**Kick-off: three-phase line reactor for 315 kW drives**

Our panel-builder customers put 400 V, 50 Hz frequency drives in floor-standing cabinets. They need a line reactor in series between mains and drive, to flatten the rectifier's current pulses and take up supply spikes. We expect to sell 600 a year.

**Electrical**
- 660 A continuous. The drive maker asks for 0.021 mH ±10 % a phase.
- 150 % current for one minute in ten, keeping at least 80 % of the inductance.
- No more than 450 W of heat into the cabinet, drive harmonics included.
- Winding temperature rise within IEC 60076-11 for the insulation class used, in 40 °C air.
- Clearance 5.5 mm and creepage 6.3 mm, live to earth and between phases. Test: 2.5 kV for one minute.
- It must survive a short circuit at the drive until the upstream fuse clears.

**Fitting**
- Dry, open type (IP00), upright on the steel floor of a closed, ventilated cabinet.
- Room: 340 mm long, 250 mm deep, 300 mm high. Mass up to 55 kg.
- Floor holes for M8 at 224 x 135 mm.
- Each phase has two 185 mm² cables in and two out, with M12 lugs. All are reached from the front, supply high and drive low.
- Earth cables are 95 mm² with M8 ring lugs. Total earth section must be at least half a phase's.
- Fitters lift it with a two-leg sling; hooks are up to 12 mm thick.

**Money and means**
Factory cost should stay under 450 euros, with no dedicated tooling that 600 a year can't repay. We are a transformer works with wire and foil winders, slitting and shearing lines, presses, laser, brake, machining, welding, ovens and a vacuum varnish plant. Outside we can buy castings, mouldings, extrusions, insulating stock, plating and standard fasteners.

The designer's answer:

**1. What 0.021 mH means for the iron**

At 50 Hz the reactance is 2π x 50 x 0.021 mH = 6.6 mΩ, so 660 A drops 4.35 V a phase. Each leg's peak flux is √2 x 4.35 / (314 x turns).

I choose five turns on a leg 50 wide and 80 deep. That gives 3.9 mWb on 40 cm², or 0.98 T. Four turns would give 1.22 T, and 1.8 T at 150 % current, past the steel's knee over the whole leg. Six would add a fifth to the copper.

The brief names no fault current. I take 16 kA, about 25 times rated. Its 22.6 kA peak, without offset, pushes bars 100 mm apart with about 1 N/mm, so I load both terminals of the middle phase with 120 N sideways at the bolt.

**2. One core for three phases**

Three single-phase reactors would each need a return leg. With a 93 mm coil, about 6 mm of air and a 50 mm leg, each is 149 mm long. Three take 447 mm, against 340 allowed. The return legs also add about 15 kg, which breaks the mass limit.

On a three-leg core, balanced fluxes sum to zero and no return leg is needed. Legs stand at 100 mm centres between two yokes 250 x 44 x 80.

A yoke carries 0.98 x 50/44 = 1.11 T between legs. At the middle bolt hole, 33.8 mm of height carries 0.87 of a leg's flux, about 1.26 T. At 150 % the yokes pass their knee.

The cost aim decides the sheets: plain rectangles of 0.5 mm M400-50A, sheared from strip and bonded. E-shaped sheets would need their own die.

**3. Keeping the gap's flux out of the copper**

The total gap is 6.75 mm. By mu0 N² A / g it gives 0.0186 mH; fringing and leakage should bring that to about 0.021.

A single gap would bulge flux most of the way to the foil, which starts 9.5 mm from the leg. I split it: four 40.5 mm blocks with three 2 mm GPO-3 spacers, and three dry 0.25 mm aramid shims under the top yoke. One shim more or less on every leg trims the phases by about 3 %.

Flux pulls each gap shut with B²A/2mu0 = 1.5 kN at its peak. The spacers carry this at 0.4 MPa. Tie plates of non-magnetic 304 stainless join the yokes without bridging the gaps.

**4. Foil, and how much of it**

Five turns of 28 x 10 bar would have the section, but its outer face would stretch 30 % round the coil's 11.5 mm corners. Foil takes the full height and bends easily.

Two 140 x 1 copper foils in hand give 280 mm² and 2.4 A/mm². A turn averages 0.38 m, so a hot coil loses about 71 W in the foil. One foil would double that and take the unit from 360 W to about 570 W, over the limit.

Aluminium foil of the same size would be cheaper, but its resistance is 1.6 times copper's. That adds 3 x 43 W and brings the unit to about 490 W, also over the limit.

With 0.2 mm of aramid paper a turn, the build is 11 mm. Foils of neighbouring phases stay 9 mm apart.

**5. Air behind the coil**

A coil wound straight on its former would cool from the outside only. Six pultruded I-bars hold the foil 7 mm off the former at the sides and rear. At the front a 13 mm pultruded pad backs the inner bar, and air rises on both sides of it.

All insulation on and against the coils is class H: the aramid, the glass cloth and tape, the pultruded bars, terminal pads, end blocks and wedges, the epoxy and the varnish.

**6. Getting 660 A in and out at the front**

Lower palms at the rear would be out of reach from the front, and would make the unit about 260 mm deep. Upper palms standing straight up would need their lugs above the core: 261 mm, 6 of air, 18 to the hole and 18 to the end make 303, against 300 allowed. So both bars bend forward, with palms at 215 and 42 mm above the floor.

Each is 32 x 6 copper: 192 mm², 3.4 A/mm². At the 13 mm hole only 114 mm² is left, but the two lugs clamped there share the current. Each shank spans the foil's height, so the weld feeds all of it.

The outer bar is bedded in epoxy and banded, so that a sideways push on its palm doesn't reach the weld.

**7. A frame that makes no shorted turn**

Three M8 bolts go through each yoke, at 8 Nm or about 5 kN each. If they joined front frame to rear, they would close turns round the yokes. Each therefore has a glass sleeve and a fibre washer at one end.

This leaves two separate frame halves, each with its own M8 earth stud. Two 95 mm² cables give 190 mm², just over half of 370.

Clamps and feet are laser-cut from 3.04 mm steel and zinc plated; no die is needed. Each clamp has one lifting ear, and turning the rear clamp round puts the ears at opposite corners.

**8. Holding coils that vary**

Hard 8 mm end blocks stand under the coils in each window. Felt pads above are squeezed from 8 to 6.75 mm and set hard in the varnish. Across the leg, wedges tapered 1 in 50 draw each former against its rear tie plate. The driven wedge has 30 mm of travel, worth 0.6 mm of fit.

**Making**
- Yokes and leg blocks: strip sheared, stacked and bonded. This asks for rectangles; the yokes are punched too.
- Tie plates, clamps, feet: laser; feet also bent, with slots clear of the bend.
- Formers, margins, wraps: cloth, strip or tape wound and impregnated. This asks for even walls and round corners.
- Spacers, pads, blocks, wedges, duct bars, sleeves: sawn from stock; wedges also milled.
- Shims, felt pads, fibre washers: die-cut.
- Terminals: flat bar, bent at an inside radius of one thickness.
- Bought: M8 bolts, nuts, flat and spring washers, self-clinching studs.

**Assembly**
1. Bond duct bars and pad to the former. Weld the start bar to the foil, clear of the coil, and lay it on the pad.
2. Wind foil, paper and margins. Weld on and wind in the end bar, bed it and band the coil.
3. Bond the legs in a jig; press studs into the feet.
4. Bond the legs to the bottom yoke. Add sleeves, tie plates and feet, bolts slack.
5. Set the end blocks and lower the coils. Add shims, felt pads and top yoke.
6. Press down, measure each phase and trim by shims.
7. Drive the wedges. Fit upper sleeves, clamps and bolts, and tighten all six under the press.
8. Test, mask palms and studs, varnish, bake and test again; fit the earth nuts.

**Check against the brief**
- 660 A, 0.021 mH ±10 %: to be tested; shims allow trimming.
- 80 % inductance at 150 %: to be tested; I estimate a loss under a tenth.
- Heat, 450 W: to be tested; estimate 3 x 97 W in coils plus 70 W in iron, about 360 W at 660 A and about 400 W with the overload every ten minutes.
- Temperature rise: to be tested. At a steady 660 A the middle coil is estimated at 92 K. An overload every ten minutes on top of that raises the mean coil loss to 0.9 + 0.1 x 2.25 = 1.125 times, and the rise to about 100 K. Class F allows 100 K, which would leave no margin, and the brief wants the full 660 A between overloads. All insulation on and against the coils is therefore class H, which allows 125 K; it is dearer, and a heat run must still confirm the rise.
- Clearance: met. The worst is foil to foil, 8 mm after former play, against 5.5. Creepage: met, at least 13 mm against 6.3, from the foil's upper edge to the top yoke.
- 2.5 kV: to be tested.
- Short circuit: open. 120 N twists the upper shank to about 20 MPa, but a fully offset peak, up to 1.8 times as high, gives 3.2 times the force and about 65 MPa, more than copper softened by the weld can be trusted with. Before the test, the buyer must name the fault current and the fuse; unless the fuse holds the peak near 22.6 kA, the upper bars need a brace between phases.
- Room: met, 302 x 221 x 261 mm in 340 x 250 x 300. Mass: met, 50 kg declared; the volumes give 28 kg of core, 16.5 of copper and about 5 of the rest, still under 55.
- Floor holes: met, with 11 x 22 slots for M8 at 224 x 135 mm. All four lie wholly or partly under the coils and need a flat spanner from the side.
- Cables: met, six M12 palms at the front take two lugs each, supply high and drive low. Earth: met, 190 mm² against 185, only if both studs are connected; a fault to one half of the frame still flows through one cable, so the fuse must limit it. At 143 A√s per mm² of PVC-insulated copper, one cable carries 16 kA for (143 x 95 / 16000)² = 0.7 s, and the data sheet must demand a fuse that clears within that.
- Lifting: met, two 14 x 25 slots pass a 12 mm hook. Half of 50 kg is 245 N, which bends the 4.5 mm strip over a slot to about 84 MPa, against 355 for S355.
- Cost: not costed. Dedicated tools are a hole punch, steel-rule dies, mandrels and jigs, and a pultrusion die if the I-bar is not a stock section. That 600 a year repay them isn't shown: materials, work and tools must be priced against the 450 euros before release.

Trade-offs I accept: varnish is the only seal against damp, terminals are bare, and a burnt unit is changed whole.

Still open: the outer coils are clamped along the leg on their window side only. The short-circuit force that tilts them has to be worked out; if wedges and bond can't hold it, the feet and clamps need supports for their outer sides.

design.py (build123d, millimetres) builds the pieces and their assembly, and ends with product, the parts list, where each made piece names the folder of its shop programs. Its other words: bodies: what moves as one, the first standing still; joins: how the copies of a body hold; order: each copy with the way it comes from, and how far; yearly: how many are made in a year; spec: the ratings, loads, sizes and flows of such a product; tools: tool points with their payload.

FILE: design.py
"""Three-phase line reactor, 400 V, 660 A, 0.021 mH: three foil coils on a gapped three-leg core."""
from itertools import pairwise

from build123d import *


VOLTS, AMPS, HERTZ = 400, 660, 50

# Core
PITCH = 100                 # leg to leg
LEG_W = 50
STACK = 80
YOKE_H = 44
CORE_Z = 4                  # the core hangs clear of the floor
LAMINATION = 0.5
BLOCKS = 4                  # in each leg
BLOCK_H = 40.5
GAP = 2                     # with the shims, three gaps and five turns give 0.021 mH
SHIMS, SHIM_T = 3, 0.25     # dry leaves under the top yoke: one more or less trims a phase by 3%
YOKE_L = 2 * PITCH + LEG_W
LEG_H = BLOCKS * BLOCK_H + (BLOCKS - 1) * GAP
WINDOW_H = LEG_H + SHIMS * SHIM_T
WINDOW_Z = CORE_Z + YOKE_H
MID_Z = WINDOW_Z + WINDOW_H / 2
BOLT_RISE = WINDOW_H + YOKE_H
LOW_Z, HIGH_Z = MID_Z - BOLT_RISE / 2, MID_Z + BOLT_RISE / 2
LEGS = (-PITCH, 0, PITCH)
WINDOWS = (-PITCH / 2, PITCH / 2)

# Frame
SHEET = 3.04                # 11 gauge
TIE_T = 2.66
TIE_W = 46
TIE_ADJUST = 3              # its upper hole is a slot, so that the top yoke seats on the legs
CLAMP_H = 34
TIE_L = BOLT_RISE + CLAMP_H
EAR = 26                    # the clamp's lifting end, beyond the yoke
LIFT_W, LIFT_L = 14, 25     # takes the hook or shackle of a sling
CORNER_R = 1
FOOT_L = 2 * PITCH + TIE_W
FOOT_H = 38
FOOT_W = 40
FOOT_R = 3
SLOT_W, SLOT_L = 11, 22     # for M8 or M10 floor bolts
FIX_X, FIX_Y = 224, 135     # fixing centres
TIE_Y = STACK / 2 + TIE_T   # outer face of a tie plate
CLAMP_Y = TIE_Y + SHEET     # outer face of a clamp or of a foot's upright

# Yoke bolts, M8 at 8 Nm. Each is earthed at one end and insulated at the other, so that no turn closes round a yoke,
# not even through a steel floor. The first has its fibre washer under the nut, the others under the head.
BOLT_D = 8
BOLT_L = 110
BOLT_AF, HEAD_H, NUT_H = 13, 5.3, 6.8
WASHER = (8.4, 16, 1.6)     # bore, outside, thickness
SPRING_WASHER = (8.1, 14.8, 2)
SPRING_SLIT = 1
FIBRE_WASHER = (8.4, 20, 1.5)
SLEEVE_D, SLEEVE_WALL, SLEEVE_L = 10, 0.75, 89      # 2.4 short of the grip, so that no washer bears on it
BOLT_HOLE, YOKE_HOLE = 10.5, 10.2                   # in the frame and in a yoke

# Earth studs, M8, one for each half of the frame. Each takes a 95 mm2 ring lug between its washers:
# together half the section of a phase's two 185 mm2 cables.
EARTH_X, EARTH_Z = -69, 20
STUD_D, STUD_L = 8, 25

# Terminals: each palm takes two M12 cable lugs, back to back, on a bolt and nut that are tightened against each other
BAR_W, BAR_T = 32, 6
BAR_R = BAR_T               # inside radius of the bend
PALM_HOLE, PALM_END = 13, 18
TIP_Y = 138
UPPER_Z, LOWER_Z = 215, 42  # middle planes of the palms

# Coil clamping. Along the leg: each window has a hard block under its two coils and a pad over them.
# Across it: a pair of wedges at the front draws the former forward against the rear tie plate.
END_W, END_L, END_T = 30, 40, 8                             # block and pad; the top yoke squeezes the pad by 16%
WEDGE_W, WEDGE_L, WEDGE_TIP, WEDGE_TAPER = 30, 150, 1, 0.02
WEDGE_RISE = 30             # one wedge stands on the foot; the other is driven tight with this much travel to spare
WEDGE_BUTT = WEDGE_TIP + WEDGE_L * WEDGE_TAPER
WEDGE_ROOM = WEDGE_TIP + WEDGE_BUTT - WEDGE_RISE * WEDGE_TAPER

# Coil, about the middle of its leg; its nose, with both bars, points to -y
FORMER_W, FORMER_D, FORMER_R = LEG_W + 1, 2 * TIE_Y + WEDGE_ROOM, 2.5   # its bore
FORMER_T = 2
FORMER_H = 164              # clear of both yokes, so that the coil bears on its end blocks
PAD_W, PAD_T = 36, 13
TURNS, FOIL_H, FOIL_T, FOILS = 5, 140, 1, 2                 # two foils in hand, 2.4 A/mm2
FILM_T = 0.2                # class H aramid paper between the turns
MARGIN = 6                  # insulation above and below the foil
BEND_ROOM = 1               # between the margin and the inner bar's bend
DUCT_W = 7                  # air all round the former; it also keeps the foil out of the gaps' stray flux
DUCT_BAR_W, DUCT_BAR_WEB = 6, 2
SIDE_BAR_PITCH, REAR_BAR_PITCH = 76, 36
EYE_NOSE, EYE_NOSE_R, EYE_SHOULDER = 17.5, 2, 50
NOSE, NOSE_R = 28, 17               # half width of the wrap's front, to its unrounded corners
SHOULDER, SHOULDER_R = 57, 40       # where its sides turn in toward the nose
WRAP_T, WRAP_R, WRAP_LIP = 1, 3, 10
BEDDING_Y = 59              # the outer bar's bedding reaches back to here
BUILD = TURNS * (FOILS * FOIL_T + FILM_T)
COIL_H = FOIL_H + 2 * MARGIN
COIL_Z = WINDOW_Z + END_T + WRAP_T + COIL_H / 2
FORMER_Y = -WEDGE_ROOM / 2
EYE_X, EYE_Y, EYE_R = (size + FORMER_T + DUCT_W for size in (FORMER_W / 2, TIE_Y, FORMER_R))
PAD_Y = TIE_Y + WEDGE_ROOM + FORMER_T + PAD_T / 2
PAD_H = (FORMER_H + COIL_H) / 2
START_Y = PAD_Y + PAD_T / 2 + BAR_T     # the foil starts on the inner bar and ends on the outer one
FINISH_Y = START_Y + BUILD
DUCT_BARS = [*[(s * (EYE_X - DUCT_W / 2), FORMER_Y + k * SIDE_BAR_PITCH / 2, 90) for s in (-1, 1) for k in (-1, 1)],
             *[(s * REAR_BAR_PITCH / 2, EYE_Y - DUCT_W / 2, 0) for s in (-1, 1)]]      # x, y and turn

# Each terminal's middle line: the buried shank and the palm, to their corner
UPPER_Y, LOWER_Y = START_Y - BAR_T / 2, FINISH_Y + BAR_T / 2
UPPER_LEGS = (UPPER_Z - (COIL_Z - FOIL_H / 2), TIP_Y - UPPER_Y)
LOWER_LEGS = (COIL_Z + FOIL_H / 2 - LOWER_Z, TIP_Y - LOWER_Y)

STANDING = (Align.CENTER, Align.CENTER, Align.MIN)
HANGING = (Align.CENTER, Align.CENTER, Align.MAX)


def make_yoke():
    """Sheets lie square to y. It is earthed once: its front sheet is bare under the middle tie plate."""
    with BuildPart() as yoke:
        with BuildSketch(Plane.XZ):
            Rectangle(YOKE_L, YOKE_H)
            with GridLocations(PITCH, 0, len(LEGS), 1):
                Circle(YOKE_HOLE / 2, mode=Mode.SUBTRACT)
        extrude(amount=STACK / 2, both=True)
    return yoke.part


def make_leg_block():
    """Earthed once, like a yoke: its front sheet is bare under the tie plate."""
    with BuildPart() as block:
        Box(LEG_W, STACK, BLOCK_H, align=STANDING)
    return block.part


def make_gap_spacer():
    with BuildPart() as spacer:
        Box(LEG_W, STACK, GAP, align=STANDING)
    return spacer.part


def make_gap_shim():
    with BuildPart() as shim:
        Box(LEG_W, STACK, SHIM_T, align=STANDING)
    return shim.part


def make_tie_plate():
    """Non-magnetic, so that it holds the yokes together without bridging the gaps."""
    with BuildPart() as plate:
        with BuildSketch():
            RectangleRounded(TIE_W, TIE_L, CORNER_R)
            with Locations((0, -BOLT_RISE / 2)):
                Circle(BOLT_HOLE / 2, mode=Mode.SUBTRACT)
            with Locations((0, BOLT_RISE / 2)):
                SlotOverall(BOLT_HOLE + TIE_ADJUST, BOLT_HOLE, rotation=90, mode=Mode.SUBTRACT)
        extrude(amount=TIE_T)
    return plate.part


def make_top_clamp():
    with BuildPart() as clamp:
        with BuildSketch():
            with Locations((EAR / 2, 0)):
                RectangleRounded(YOKE_L + EAR, CLAMP_H, CORNER_R)
            with GridLocations(PITCH, 0, len(LEGS), 1):
                Circle(BOLT_HOLE / 2, mode=Mode.SUBTRACT)
            with Locations(((YOKE_L + EAR) / 2, 0)):
                SlotOverall(LIFT_L, LIFT_W, rotation=90, mode=Mode.SUBTRACT)
        extrude(amount=SHEET)
    return clamp.part


def make_foot():
    """An angle with its heel on the x axis and its flange toward -y."""
    with BuildPart() as foot:
        with BuildSketch(Plane.YZ) as section:
            Polygon((0, 0), (0, FOOT_H), (-SHEET, FOOT_H), (-SHEET, SHEET), (-FOOT_W, SHEET), (-FOOT_W, 0), align=None)
            fillet(section.vertices().sort_by_distance((-SHEET, SHEET))[0], FOOT_R)
            fillet(section.vertices().sort_by_distance((0, 0))[0], FOOT_R + SHEET)
        extrude(amount=FOOT_L / 2, both=True)
        fillet(foot.edges().filter_by(Axis.Z).group_by(Axis.Y)[0] + foot.edges().filter_by(Axis.Y).group_by(Axis.Z)[-1], CORNER_R)
        with BuildSketch():
            with Locations((0, TIE_Y - FIX_Y / 2)), GridLocations(FIX_X, 0, 2, 1):
                SlotOverall(SLOT_L, SLOT_W, rotation=90)
        extrude(amount=SHEET, mode=Mode.SUBTRACT)
        with BuildSketch(Plane.XZ):
            with Locations(*[(x, LOW_Z) for x in LEGS]):
                Circle(BOLT_HOLE / 2)
            with Locations((EARTH_X, EARTH_Z)):
                Circle(STUD_D / 2)
        extrude(amount=SHEET, mode=Mode.SUBTRACT)
    return foot.part


def make_former():
    with BuildPart() as former:
        with BuildSketch():
            RectangleRounded(FORMER_W + 2 * FORMER_T, FORMER_D + 2 * FORMER_T, FORMER_R + FORMER_T)
            RectangleRounded(FORMER_W, FORMER_D, FORMER_R, mode=Mode.SUBTRACT)
        extrude(amount=FORMER_H / 2, both=True)
    return former.part


def make_terminal_pad():
    """Backs the inner bar and holds it off the clamp. The duct rises on both sides of it, clear of the palm."""
    with BuildPart() as pad:
        Box(PAD_W, PAD_T, PAD_H, align=STANDING)
    return pad.part


def rounded_outline(back, shoulder, nose):
    """A coil's plan, from the three corners of its right half, each as x, y and radius."""
    corners = [back, shoulder, nose]
    corners = [(-x, y, r) for x, y, r in corners] + corners[::-1]
    with BuildSketch() as plan:
        Polygon(*[(x, y) for x, y, _ in corners], align=None)
        for x, y, r in corners:
            fillet(plan.vertices().sort_by_distance((x, y))[0], r)
    return plan.sketch


def coil_eye(nose_y):
    """The first turn's way round the duct bars and the inner bar."""
    return rounded_outline((EYE_X, EYE_Y, EYE_R), (EYE_X, -EYE_SHOULDER, EYE_R), (EYE_NOSE, -nose_y, EYE_NOSE_R))


def coil_outside():
    """The last turn's way."""
    return offset(coil_eye(START_Y), BUILD)


def wrap_inside():
    """The tape's way round the last turn, the outer bar and its bedding."""
    x = EYE_X + BUILD
    return rounded_outline((x, EYE_Y + BUILD, EYE_R + BUILD), (x, -SHOULDER, SHOULDER_R), (NOSE, -FINISH_Y - BAR_T, NOSE_R))


def coil_layers(bend_room=0):
    return coil_outside() - coil_eye(START_Y + bend_room)


def make_winding():
    """Foil and paper, wound tight on the duct bars."""
    # One spiral from the inner bar to the outer one, drawn as a closed ring
    plan = coil_layers()
    with BuildPart() as winding:
        extrude(plan, amount=FOIL_H / 2, both=True)
    return winding.part


def make_margin_strip():
    """Aramid strip, wound in along each edge of the foil."""
    plan = coil_layers(BEND_ROOM)
    with BuildPart() as margin:
        extrude(plan, amount=MARGIN)
        fillet(margin.faces().sort_by(Axis.Z)[-1].outer_wire().edges(), WRAP_R - WRAP_T)
    return margin.part


def duct_bar_section():
    """An I, with flanges as thick as its web."""
    x, y, web = DUCT_BAR_W / 2, DUCT_W / 2, DUCT_BAR_WEB
    half = [(x, -y), (x, web - y), (web / 2, web - y), (web / 2, y - web), (x, y - web), (x, y)]
    return half + [(-u, -v) for u, v in half]


def make_duct_bar():
    with BuildPart() as bar:
        with BuildSketch():
            Polygon(*duct_bar_section(), align=None)
        extrude(amount=COIL_H / 2, both=True)
    return bar.part


def make_bar_bedding():
    """Fills the room under the wrap beside the outer bar, so that the bar can't twist or load its weld."""
    plan = wrap_inside() - coil_outside()
    with BuildPart() as bedding:
        extrude(plan, amount=FOIL_H / 2, both=True)
        split(bisect_by=Plane.YZ.offset(BAR_W / 2))
        split(bisect_by=Plane.XZ.offset(BEDDING_Y))
    return bedding.part


def make_coil_wrap():
    """Glass banding tape, wound taut over the winding and the outer bar. It draws in over both edges and leaves the duct open."""
    inside = wrap_inside()
    outside, mouth = offset(inside, WRAP_T), offset(inside, -WRAP_LIP)
    with BuildPart() as coil:
        extrude(inside, amount=COIL_H / 2, both=True)
        fillet(coil.edges().filter_by(Plane.XY), WRAP_R - WRAP_T)
    with BuildPart() as wrap:
        extrude(outside, amount=COIL_H / 2 + WRAP_T, both=True)
        fillet(wrap.edges().filter_by(Plane.XY), WRAP_R)
        add(coil.part, mode=Mode.SUBTRACT)
        extrude(mouth, amount=COIL_H, both=True, mode=Mode.SUBTRACT)
        with Locations((0, -FINISH_Y - BAR_T / 2, 0)):
            Box(BAR_W, BAR_T, COIL_H, align=HANGING, mode=Mode.SUBTRACT)
    return wrap.part


def make_terminal(shank, palm):
    """Flat bar with its corner at the origin: the shank hangs down, the palm points to -y."""
    with BuildPart() as bar:
        with BuildSketch(Plane.YZ):
            with BuildLine():
                FilletPolyline((0, -shank), (0, 0), (-palm, 0), radius=BAR_R + BAR_T / 2)
            trace(line_width=BAR_T)
        extrude(amount=BAR_W / 2, both=True)
        with Locations((0, PALM_END - palm, 0)):
            Hole(PALM_HOLE / 2)
    return bar.part


def make_upper_terminal():
    return make_terminal(*UPPER_LEGS)


def make_lower_terminal():
    return make_terminal(*LOWER_LEGS)


def make_wedge():
    """It lies on its flat face, with its butt at x = 0."""
    with BuildPart() as wedge:
        with BuildSketch(Plane.XZ):
            Polygon((0, 0), (WEDGE_L, 0), (WEDGE_L, WEDGE_TIP), (0, WEDGE_BUTT), align=None)
        extrude(amount=WEDGE_W / 2, both=True)
    return wedge.part


def make_end_block():
    with BuildPart() as block:
        Box(END_W, END_L, END_T, align=STANDING)
    return block.part


def make_pressure_pad():
    """Aramid felt, drawn at its free thickness. Squeezed, it takes up the coils' tolerance; the varnish then sets it hard."""
    return make_end_block()


def make_ring(bore, outside, height):
    with BuildPart() as ring:
        Cylinder(outside / 2, height, align=STANDING)
        Hole(bore / 2)
    return ring.part


def make_bolt_sleeve():
    return make_ring(SLEEVE_D - 2 * SLEEVE_WALL, SLEEVE_D, SLEEVE_L)


def make_fibre_washer():
    return make_ring(*FIBRE_WASHER)


def make_spring_washer():
    """Drawn as it is pressed flat."""
    bore, outside, height = SPRING_WASHER
    with BuildPart() as washer:
        add(make_ring(bore, outside, height))
        Box(outside, SPRING_SLIT, height, align=(Align.MAX, Align.CENTER, Align.MIN), mode=Mode.SUBTRACT)
    return washer.part


def make_hexagon(height):
    """A bolt's head or a nut's blank, its corners turned off."""
    with BuildPart() as hexagon:
        Cylinder(0.58 * BOLT_AF, height, align=STANDING)
        chamfer(hexagon.edges().filter_by(GeomType.CIRCLE), 0.07 * BOLT_AF)
        with BuildSketch():
            RegularPolygon(BOLT_AF / 2, 6, major_radius=False)
        extrude(amount=height, mode=Mode.INTERSECT)
    return hexagon.part


def make_yoke_bolt():
    head = make_hexagon(HEAD_H)
    with BuildPart() as bolt:
        add(head)
        Cylinder(BOLT_D / 2, BOLT_L, align=HANGING)
    return bolt.part


def make_nut():
    blank = make_hexagon(NUT_H)
    with BuildPart() as nut:
        add(blank)
        Hole(BOLT_D / 2)
    return nut.part


def make_earth_stud():
    with BuildPart() as stud:
        Cylinder(STUD_D / 2, STUD_L, align=STANDING)
    return stud.part


def front(x, y, z):
    """A place at distance y before the core's middle, with the piece's z toward the viewer."""
    return Location((x, -y, z), (90, 0, 0))


def rear(x, y, z):
    """The same, seen from behind."""
    return Rot(0, 0, 180) * front(-x, y, z)


BOLTS = [(x, z) for z in (LOW_Z, HIGH_Z) for x in LEGS]
HEAD_SEATS = [front(x, CLAMP_Y + (FIBRE_WASHER[2] if k else 0), z) for k, (x, z) in enumerate(BOLTS)]
NUT_SEATS = [rear(x, CLAMP_Y + (0 if k else FIBRE_WASHER[2]), z) for k, (x, z) in enumerate(BOLTS)]
ON_WASHER, ON_SPRING = Pos(0, 0, WASHER[2]), Pos(0, 0, WASHER[2] + SPRING_WASHER[2])
FEET = [Rot(0, 0, a) * Pos(0, -TIE_Y, 0) for a in (0, 180)]
EARTH_SEATS = [foot * front(EARTH_X, SHEET, EARTH_Z) for foot in FEET]
WEDGES = [front(0, TIE_Y, FOOT_H) * Rot(0, 0, 90), rear(0, -TIE_Y - WEDGE_ROOM, FOOT_H + WEDGE_RISE + WEDGE_L) * Rot(0, 0, -90)]

if __name__ == "__main__":
    yoke, block, spacer, shim = make_yoke(), make_leg_block(), make_gap_spacer(), make_gap_shim()
    tie, clamp, foot, stud = make_tie_plate(), make_top_clamp(), make_foot(), make_earth_stud()
    former, pad, winding, margin = make_former(), make_terminal_pad(), make_winding(), make_margin_strip()
    duct_bar, bedding, wrap = make_duct_bar(), make_bar_bedding(), make_coil_wrap()
    upper, lower = make_upper_terminal(), make_lower_terminal()
    wedge, end_block, pressure_pad = make_wedge(), make_end_block(), make_pressure_pad()
    sleeve, fibre, bolt, nut = make_bolt_sleeve(), make_fibre_washer(), make_yoke_bolt(), make_nut()
    washer, spring_washer = make_ring(*WASHER), make_spring_washer()
    assembly = Compound(children=[
        *[Pos(0, 0, z) * yoke for z in (LOW_Z, HIGH_Z)],  # Yoke
        *[Pos(x, 0, WINDOW_Z + k * (BLOCK_H + GAP)) * block for x in LEGS for k in range(BLOCKS)],  # Leg block
        *[Pos(x, 0, WINDOW_Z + k * (BLOCK_H + GAP) - GAP) * spacer for x in LEGS for k in range(1, BLOCKS)],  # Gap spacer
        *[Pos(x, 0, WINDOW_Z + LEG_H + k * SHIM_T) * shim for x in LEGS for k in range(SHIMS)],  # Gap shim
        *[side(x, STACK / 2, MID_Z) * tie for side in (front, rear) for x in LEGS],  # Tie plate
        *[side(0, TIE_Y, HIGH_Z) * clamp for side in (front, rear)],  # Top clamp
        *[place * foot for place in FEET],  # Foot
        *[Pos(x, FORMER_Y, COIL_Z) * former for x in LEGS],  # Former
        *[Pos(x, -PAD_Y, COIL_Z - COIL_H / 2) * pad for x in LEGS],  # Terminal pad
        *[Pos(x, 0, COIL_Z) * winding for x in LEGS],  # Winding
        *[Location((x, 0, COIL_Z), (0, a, 0)) * Pos(0, 0, FOIL_H / 2) * margin for x in LEGS for a in (180, 0)],  # Margin strip
        *[Location((x + u, y, COIL_Z), (0, 0, a)) * duct_bar for x in LEGS for u, y, a in DUCT_BARS],  # Duct bar
        *[Location((x, 0, COIL_Z), (0, a, 0)) * bedding for x in LEGS for a in (180, 0)],  # Bar bedding
        *[Pos(x, 0, COIL_Z) * wrap for x in LEGS],  # Coil wrap
        *[Pos(x, -UPPER_Y, UPPER_Z) * upper for x in LEGS],  # Upper terminal
        *[Location((x, -LOWER_Y, LOWER_Z), (0, 180, 0)) * lower for x in LEGS],  # Lower terminal
        *[Pos(x, 0, 0) * place * wedge for place in WEDGES for x in LEGS],  # Wedge
        *[Pos(x, 0, WINDOW_Z) * end_block for x in WINDOWS],  # End block
        *[Pos(x, 0, COIL_Z + COIL_H / 2 + WRAP_T) * pressure_pad for x in WINDOWS],  # Pressure pad
        *[front(x, -SLEEVE_L / 2, z) * sleeve for x, z in BOLTS],  # Bolt sleeve
        *[seat * Pos(0, 0, -FIBRE_WASHER[2]) * fibre for seat in NUT_SEATS[:1] + HEAD_SEATS[1:]],  # Fibre washer
        *[seat * washer for seat in HEAD_SEATS + NUT_SEATS],  # Washer
        *[seat * ON_WASHER * spring_washer for seat in HEAD_SEATS + NUT_SEATS],  # Spring washer
        *[seat * ON_SPRING * bolt for seat in HEAD_SEATS],  # Yoke bolt
        *[seat * ON_SPRING * nut for seat in NUT_SEATS],  # Yoke nut
        *[seat * Pos(0, 0, -SHEET) * stud for seat in EARTH_SEATS],  # Earth stud
        *[place * washer for seat in EARTH_SEATS for place in (seat, seat * ON_WASHER)],  # Earth washer
        *[seat * ON_WASHER * ON_WASHER * spring_washer for seat in EARTH_SEATS],  # Earth spring washer
        *[seat * ON_WASHER * ON_SPRING * nut for seat in EARTH_SEATS],  # Earth nut
    ])


def made(folder, material, finish):
    return {"folder": folder, "material": material, "finish": finish}


def copies(piece, first, count=1):
    return [f"{piece}-{first + k}" for k in range(count)]


def share(piece, n, count):
    """The nth set of count copies: those of one phase, yoke or foot."""
    return copies(piece, count * (n - 1) + 1, count)


def put(names, way, travel):
    return {"put": names, "from": way, "travel": travel}


def wound(names):
    return {"put": names, "in_place": "wound"}


UP, FRONT, REAR, LEFT, RIGHT = [0, 0, 1], [0, -1, 0], [0, 1, 0], [-1, 0, 0], [1, 0, 0]
PHASES = (1, 2, 3)


def coil_steps(n):
    """On the foil winder. Each bar is welded to the foil's free end, clear of the coil, and then wound on."""
    bars = share("Duct bar", n, len(DUCT_BARS))
    return {"group": f"coil {n}", "steps": [
        {"put": [f"Former-{n}"]},
        put(bars[:2], LEFT, 20), put(bars[2:4], RIGHT, 20), put(bars[4:], REAR, 20),
        put([f"Terminal pad-{n}"], FRONT, 20), put([f"Upper terminal-{n}"], FRONT, 20),
        wound([f"Winding-{n}"]), wound(share("Margin strip", n, 2)),
        put([f"Lower terminal-{n}"], FRONT, 20),
        {"put": share("Bar bedding", n, 2), "in_place": "poured"},
        wound([f"Coil wrap-{n}"])]}


def leg_pieces(n):
    """One leg from the bottom up, block on spacer."""
    blocks, spacers = share("Leg block", n, BLOCKS), share("Gap spacer", n, BLOCKS - 1)
    return [*[name for pair in zip(blocks, spacers) for name in pair], blocks[-1]]


def leg_steps(n):
    """Bonded and cured in a square jig, which keeps its faces in line."""
    first, *rest = leg_pieces(n)
    return {"group": f"leg {n}", "steps": [{"put": [first]}, *[put([name], UP, 20) for name in rest]]}


def bolting_steps(first):
    """One row of three bolts."""
    back = first + len(BOLTS)
    return [put(copies("Washer", first, 3), FRONT, 10),
            put(copies("Spring washer", first, 3), FRONT, 10), put(copies("Yoke bolt", first, 3), FRONT, BOLT_L + 10),
            put(copies("Washer", back, 3), REAR, 20), put(copies("Spring washer", back, 3), REAR, 20),
            put(copies("Yoke nut", first, 3), REAR, 20)]


def earth_steps(n, way):
    names = [*share("Earth washer", n, 2), f"Earth spring washer-{n}", f"Earth nut-{n}"]
    return [put([name], way, STUD_L + 5) for name in names]


def phase_joins(n):
    """The bars are TIG welded along the foil's ends and dressed flush. Legs, pad, duct bars and bedding are bonded with epoxy."""
    winding, former, wrap, lower = f"Winding-{n}", f"Former-{n}", f"Coil wrap-{n}", f"Lower terminal-{n}"
    glued = [*pairwise(["Yoke-1", *leg_pieces(n), *share("Gap shim", n, SHIMS), "Yoke-2"]),
             *pairwise([f"Tie plate-{n}", f"Wedge-{n}", f"Wedge-{n + 3}", former, f"Terminal pad-{n}", f"Upper terminal-{n}"]),
             (former, f"Tie plate-{n + 3}"), *[(winding, c) for c in [wrap, *share("Margin strip", n, 2)]],
             *[(bar, c) for bar in share("Duct bar", n, len(DUCT_BARS)) for c in (former, winding)],
             *[(bedding, c) for bedding in share("Bar bedding", n, 2) for c in (winding, lower, wrap)]]
    return [[bar, winding, "weld"] for bar in (f"Upper terminal-{n}", lower)] + [[a, b, "glue"] for a, b in glued]


product = {
    "name": "Three-phase line reactor",
    "yearly": 600,
    "pieces": {
        "Yoke": made("yoke", "electrical steel M400-50A", "steel"),
        "Leg block": made("leg_block", "electrical steel M400-50A", "steel"),
        "Gap spacer": made("gap_spacer", "GPO-3 laminate", "#e2ddd2 plastic"),
        "Gap shim": made("gap_shim", "aramid paper", "#dedcd2 plastic"),
        "Tie plate": made("tie_plate", "stainless steel 304", "stainless steel"),
        "Top clamp": made("top_clamp", "structural steel S355", "zinc steel"),
        "Foot": made("foot", "mild steel S235", "zinc steel"),
        # All insulation on and against the coils is of a class H grade, and so are its epoxy and varnish
        "Former": made("former", "insulation winding", "#d2c6b6 plastic"),
        "Terminal pad": made("terminal_pad", "pultruded GRP", "#e2ddd2 plastic"),
        "Winding": made("winding", "copper winding", "copper"),
        "Margin strip": made("margin_strip", "insulation winding", "#dedcd2 plastic"),
        "Duct bar": made("duct_bar", "pultruded GRP", "#dedcd2 plastic"),
        "Bar bedding": made("bar_bedding", "cast epoxy", "#dedcd2 plastic"),
        "Coil wrap": made("coil_wrap", "insulation winding", "#dad7cb plastic"),
        "Upper terminal": made("upper_terminal", "copper ETP", "copper"),
        "Lower terminal": made("lower_terminal", "copper ETP", "copper"),
        "Wedge": made("wedge", "pultruded GRP", "#e2ddd2 plastic"),
        "End block": made("end_block", "pultruded GRP", "#e2ddd2 plastic"),
        "Pressure pad": made("pressure_pad", "felt", "#dedcd2 plastic"),      # the aramid grade
        "Bolt sleeve": made("bolt_sleeve", "filament-wound GRP", "#c9cfa8 plastic"),
        "Fibre washer": made("fibre_washer", "vulcanised fibre", "#a8323e plastic"),
        "Washer": {"bought": "ISO7089 M8"},
        "Spring washer": {"bought": "spring lock washer DIN 127 B8", "material": "spring steel", "finish": "zinc steel", "grams": 2},
        "Yoke bolt": {"bought": "ISO4017 M8x110"},
        "Yoke nut": {"bought": "ISO4032 M8"},
        "Earth stud": {"bought": "STUD M8x25"},
        "Earth washer": {"bought": "ISO7089 M8"},
        "Earth spring washer": {"bought": "spring lock washer DIN 127 B8", "material": "spring steel", "finish": "zinc steel", "grams": 2},
        "Earth nut": {"bought": "ISO4032 M8"},
    },
    "bodies": {"reactor": []},
    # Glue that isn't named as epoxy, as at shims, wedges, pads and sleeves, is the varnish, baked on after the test
    "joins": [
        *[[f"Earth stud-{n}", f"Foot-{n}", "press"] for n in (1, 2)],      # self-clinching; flush head and ribs are drawn as plain shank
        *[[f"{piece}-{n}", c, "glue"] for piece, yoke in (("End block", "Yoke-1"), ("Pressure pad", "Yoke-2"))
          for n in (1, 2) for c in (yoke, *copies("Coil wrap", n, 2))],
        *[[sleeve, f"Yoke-{n}", "glue"] for n in (1, 2) for sleeve in share("Bolt sleeve", n, len(LEGS))],
        *[join for n in PHASES for join in phase_joins(n)],
    ],
    "order": [
        *[coil_steps(n) for n in PHASES],
        *[leg_steps(n) for n in PHASES],
        *[{"group": f"foot {n}", "steps": [{"put": [f"Foot-{n}"]}, put([f"Earth stud-{n}"], way, STUD_L + 5)]} for n, way in ((1, REAR), (2, FRONT))],
        {"put": ["Yoke-1"]},
        *[put([f"@leg {n}"], UP, 20) for n in PHASES],
        put(copies("Bolt sleeve", 1, 3), FRONT, SLEEVE_L + 10),
        put(copies("Tie plate", 1, 3), FRONT, 20), put(copies("Tie plate", 4, 3), REAR, 20),
        put(["@foot 1"], FRONT, 20), put(["@foot 2"], REAR, 20),
        put(["Fibre washer-1"], REAR, 10), put(copies("Fibre washer", 2, 2), FRONT, 10),
        *bolting_steps(1),      # left slack, so that the front tie plates can lean out for the top yoke
        put(copies("End block", 1, 2), UP, 20),
        *[put([f"@coil {n}"], UP, TIE_L) for n in PHASES],
        *[put([share("Gap shim", n, SHIMS)[k] for n in PHASES], UP, YOKE_H + 10) for k in range(SHIMS)],
        put(copies("Pressure pad", 1, 2), UP, 20),
        put(["Yoke-2"], UP, YOKE_H + 10),      # pressed down on the legs; each phase is measured, and shims are added or left out
        put(copies("Wedge", 1, 3), UP, TIE_L), put(copies("Wedge", 4, 3), UP, TIE_L),
        put(copies("Bolt sleeve", 4, 3), FRONT, SLEEVE_L + 10),
        put(["Top clamp-1"], FRONT, 20), put(["Top clamp-2"], REAR, 20),
        put(copies("Fibre washer", 4, 3), FRONT, 10),
        *bolting_steps(4),      # all six are tightened while the press is still shut
        *earth_steps(1, FRONT), *earth_steps(2, REAR),
    ],
    # It stands by itself; in use it is bolted down in a closed cabinet, behind fuses, as its terminals are bare.
    # The fault rating is assumed at about 25 times the current, and the loss is worked out with a drive's harmonics:
    # 97 W a coil and 70 W in the iron, which warm the middle coil by 92 K, or 100 K with overloads (class H allows 125).
    # The fuses must clear an earth fault within 0.7 s, as a single 95 mm2 cable may carry all of it.
    "spec": {
        "volts": VOLTS, "amps": AMPS, "hz": HERTZ, "ka": 16, "watts_lost": 360, "cooling": "AN", "ip": 0, "grams": 50000,
        "size": [YOKE_L + 2 * EAR, TIP_Y + TIE_Y + FOOT_W, HIGH_Z + YOKE_H / 2],
        "mates": [*[[f"{row} terminal-{n}", "lug M12"] for row in ("Upper", "Lower") for n in PHASES],
                  *[[f"Earth stud-{n}", "stud M8"] for n in (1, 2)], *[[f"Foot-{n}", f"holes {FIX_X}"] for n in (1, 2)]],
        "loads": [{"on": f"{row} terminal-2", "newtons": 120, "way": [1, 0, 0], "at": [0, PALM_END - TIP_Y, z]}
                  for row, z in (("Upper", UPPER_Z), ("Lower", LOWER_Z))],      # a short circuit's push between the phases
        "swap": {"pull": UP, "grip": "Top clamp-1", "live": False, "tools": True},
    },
}
